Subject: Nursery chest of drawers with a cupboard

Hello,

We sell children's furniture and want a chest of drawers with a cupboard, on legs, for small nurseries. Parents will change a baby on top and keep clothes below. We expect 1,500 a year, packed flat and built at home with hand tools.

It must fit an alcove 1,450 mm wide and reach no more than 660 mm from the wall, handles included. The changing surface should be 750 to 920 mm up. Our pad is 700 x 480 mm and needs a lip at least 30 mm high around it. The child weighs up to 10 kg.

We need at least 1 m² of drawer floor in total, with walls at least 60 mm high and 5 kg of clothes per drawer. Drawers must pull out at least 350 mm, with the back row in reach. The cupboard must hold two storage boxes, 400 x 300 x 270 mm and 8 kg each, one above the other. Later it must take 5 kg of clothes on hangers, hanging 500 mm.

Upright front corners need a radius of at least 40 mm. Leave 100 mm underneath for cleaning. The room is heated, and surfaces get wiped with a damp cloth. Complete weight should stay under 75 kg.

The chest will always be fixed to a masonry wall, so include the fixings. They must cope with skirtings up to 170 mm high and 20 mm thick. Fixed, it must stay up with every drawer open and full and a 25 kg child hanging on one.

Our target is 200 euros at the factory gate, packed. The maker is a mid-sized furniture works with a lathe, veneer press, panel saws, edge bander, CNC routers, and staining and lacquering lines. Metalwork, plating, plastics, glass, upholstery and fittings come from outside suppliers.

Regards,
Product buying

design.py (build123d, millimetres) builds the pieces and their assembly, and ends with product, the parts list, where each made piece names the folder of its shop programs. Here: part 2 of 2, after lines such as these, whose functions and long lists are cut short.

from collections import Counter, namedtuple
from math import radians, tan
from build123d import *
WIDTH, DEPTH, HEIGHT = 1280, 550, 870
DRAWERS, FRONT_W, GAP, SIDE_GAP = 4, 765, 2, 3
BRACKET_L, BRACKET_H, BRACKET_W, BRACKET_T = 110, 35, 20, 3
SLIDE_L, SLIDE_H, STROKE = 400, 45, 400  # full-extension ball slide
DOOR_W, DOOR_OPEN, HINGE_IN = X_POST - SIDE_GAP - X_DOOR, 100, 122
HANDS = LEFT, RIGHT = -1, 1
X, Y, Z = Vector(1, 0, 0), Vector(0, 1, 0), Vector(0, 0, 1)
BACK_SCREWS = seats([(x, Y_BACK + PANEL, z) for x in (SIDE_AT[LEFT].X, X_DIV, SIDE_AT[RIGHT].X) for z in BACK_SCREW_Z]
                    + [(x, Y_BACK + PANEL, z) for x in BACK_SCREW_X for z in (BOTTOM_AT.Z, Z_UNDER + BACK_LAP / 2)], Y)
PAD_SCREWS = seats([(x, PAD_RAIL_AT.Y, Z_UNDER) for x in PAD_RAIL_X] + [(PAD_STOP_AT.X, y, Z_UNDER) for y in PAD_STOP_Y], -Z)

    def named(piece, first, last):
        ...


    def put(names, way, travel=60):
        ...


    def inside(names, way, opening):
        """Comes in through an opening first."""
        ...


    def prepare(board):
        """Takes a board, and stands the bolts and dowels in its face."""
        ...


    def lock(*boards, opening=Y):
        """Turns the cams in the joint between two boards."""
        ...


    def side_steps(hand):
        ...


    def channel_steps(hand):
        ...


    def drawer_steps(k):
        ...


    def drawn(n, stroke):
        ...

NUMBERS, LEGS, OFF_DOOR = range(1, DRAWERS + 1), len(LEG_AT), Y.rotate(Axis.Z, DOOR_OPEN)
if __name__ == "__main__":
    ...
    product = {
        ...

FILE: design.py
        "order": [
            {"group": "Left", "steps": [*side_steps(LEFT), put(named("Slide batten", 1, 2), X), put(named("Block screw", 1, 6), X),
                                        *channel_steps(LEFT)]},
            {"group": "Right", "steps": [*side_steps(RIGHT), put([*named("Hinge block", 1, 2), "Tube socket-2", *named("Shelf pin", 3, 4)], -X),
                                         put(named("Block screw", 7, 12) + named("Socket screw", 3, 4), -X),
                                         put(named("Hinge plate", 1, 2), -X), put(named("Plate screw", 1, 4), -X)]},
            {"group": "divider", "steps": [{"put": ["Divider-1"]}, *channel_steps(RIGHT), put(["Tube socket-1", *named("Shelf pin", 1, 2)], X),
                                           put(named("Socket screw", 1, 2), X), put(named("Door bumper", 1, 2), -Y)]},
            {"group": "rim", "steps": prepare("Rear rim-1")},
            {"group": "bottom", "steps": [*prepare("Bottom-1"), put(named("Leg nut", 1, LEGS), Z)]},
            *[{"group": f"leg {n}", "steps": [{"put": [f"Leg-{n}"]}, put(f"Leg stud-{n}", Z)]} for n in range(1, LEGS + 1)],
            {"group": "door", "steps": [{"put": ["Door-1"]}, *[put([f"Hinge cup-{n}", f"Hinge arm-{n}"], OFF_DOOR) for n in (1, 2)],
                                        put(named("Cup screw", 1, 4), OFF_DOOR)]},
            *[{"group": f"drawer {n}", "steps": drawer_steps(n - 1)} for n in NUMBERS],
            *prepare("Top-1"), put(["Pad rail-1", "Pad stop-1"], Z), put(named("Pad screw", 1, len(PAD_SCREWS)), -Z),
            put("@rim", Y), *lock("Top-1", "Rear rim-1"), put("@divider", -Z), *lock("Top-1", "Divider-1"),
            put("@Left", -X, 100), *lock("Left side-1", "Top-1", opening=-Z), *lock("Left side-1", "Rear rim-1"),
            put("@Right", X, 100), *lock("Right side-1", "Top-1", opening=-Z), *lock("Right side-1", "Rear rim-1"),
            put("@bottom", -Z), *lock("Bottom-1", "Left side-1"), *lock("Bottom-1", "Divider-1"), *lock("Bottom-1", "Right side-1"),
            *[put(f"@leg {n}", -Z) for n in range(1, LEGS + 1)],  # screwed in by hand
            put(["Shelf-1", "Hanging tube-1"], Y, DEPTH),  # later they go in and out tilted, through the door
            put("Back-1", Y), put(named("Back screw", 1, len(BACK_SCREWS)), Y),
            put(named("Wall bracket", 1, 2), Y, BRACKET_L), inside(named("Bracket screw", 1, 4), -Z, -Y),
            put(named("Wall plug", 1, 2), Y), put(named("Wall screw", 1, 2), -Y, HEIGHT),  # it is anchored before door and drawers go in
            inside(named("Bracket screw", 5, 6), -Z, -Y),  # these lock the brackets
            put("@door", -Y, 120), inside(named("Arm screw", 1, 2), -X, -Y),
            *[put(f"@drawer {n}", -Y, 450) for n in NUMBERS],
        ],
        "show": [
            {"move": drawn(4, STROKE), "seconds": 1.3},
            {"move": drawn(4, 0) | drawn(2, STROKE), "seconds": 1.3},
            {"move": drawn(2, 0), "seconds": 1},
            {"move": {"door": -DOOR_OPEN}, "seconds": 1.4},
            {"move": {"door": 0}, "seconds": 1.2},
        ],
        # it stands on its legs, but must be anchored: without the brackets four full drawers, or a child on one, tip it over
        "carries": [{"on": ["Top-1"], "newtons": 110}, {"on": ["Shelf-1"], "newtons": 100},
                    {"on": named("Drawer base", 1, DRAWERS), "newtons": 60 * DRAWERS}],
        "spec": {"size": [WIDTH, None, HEIGHT]},
    }
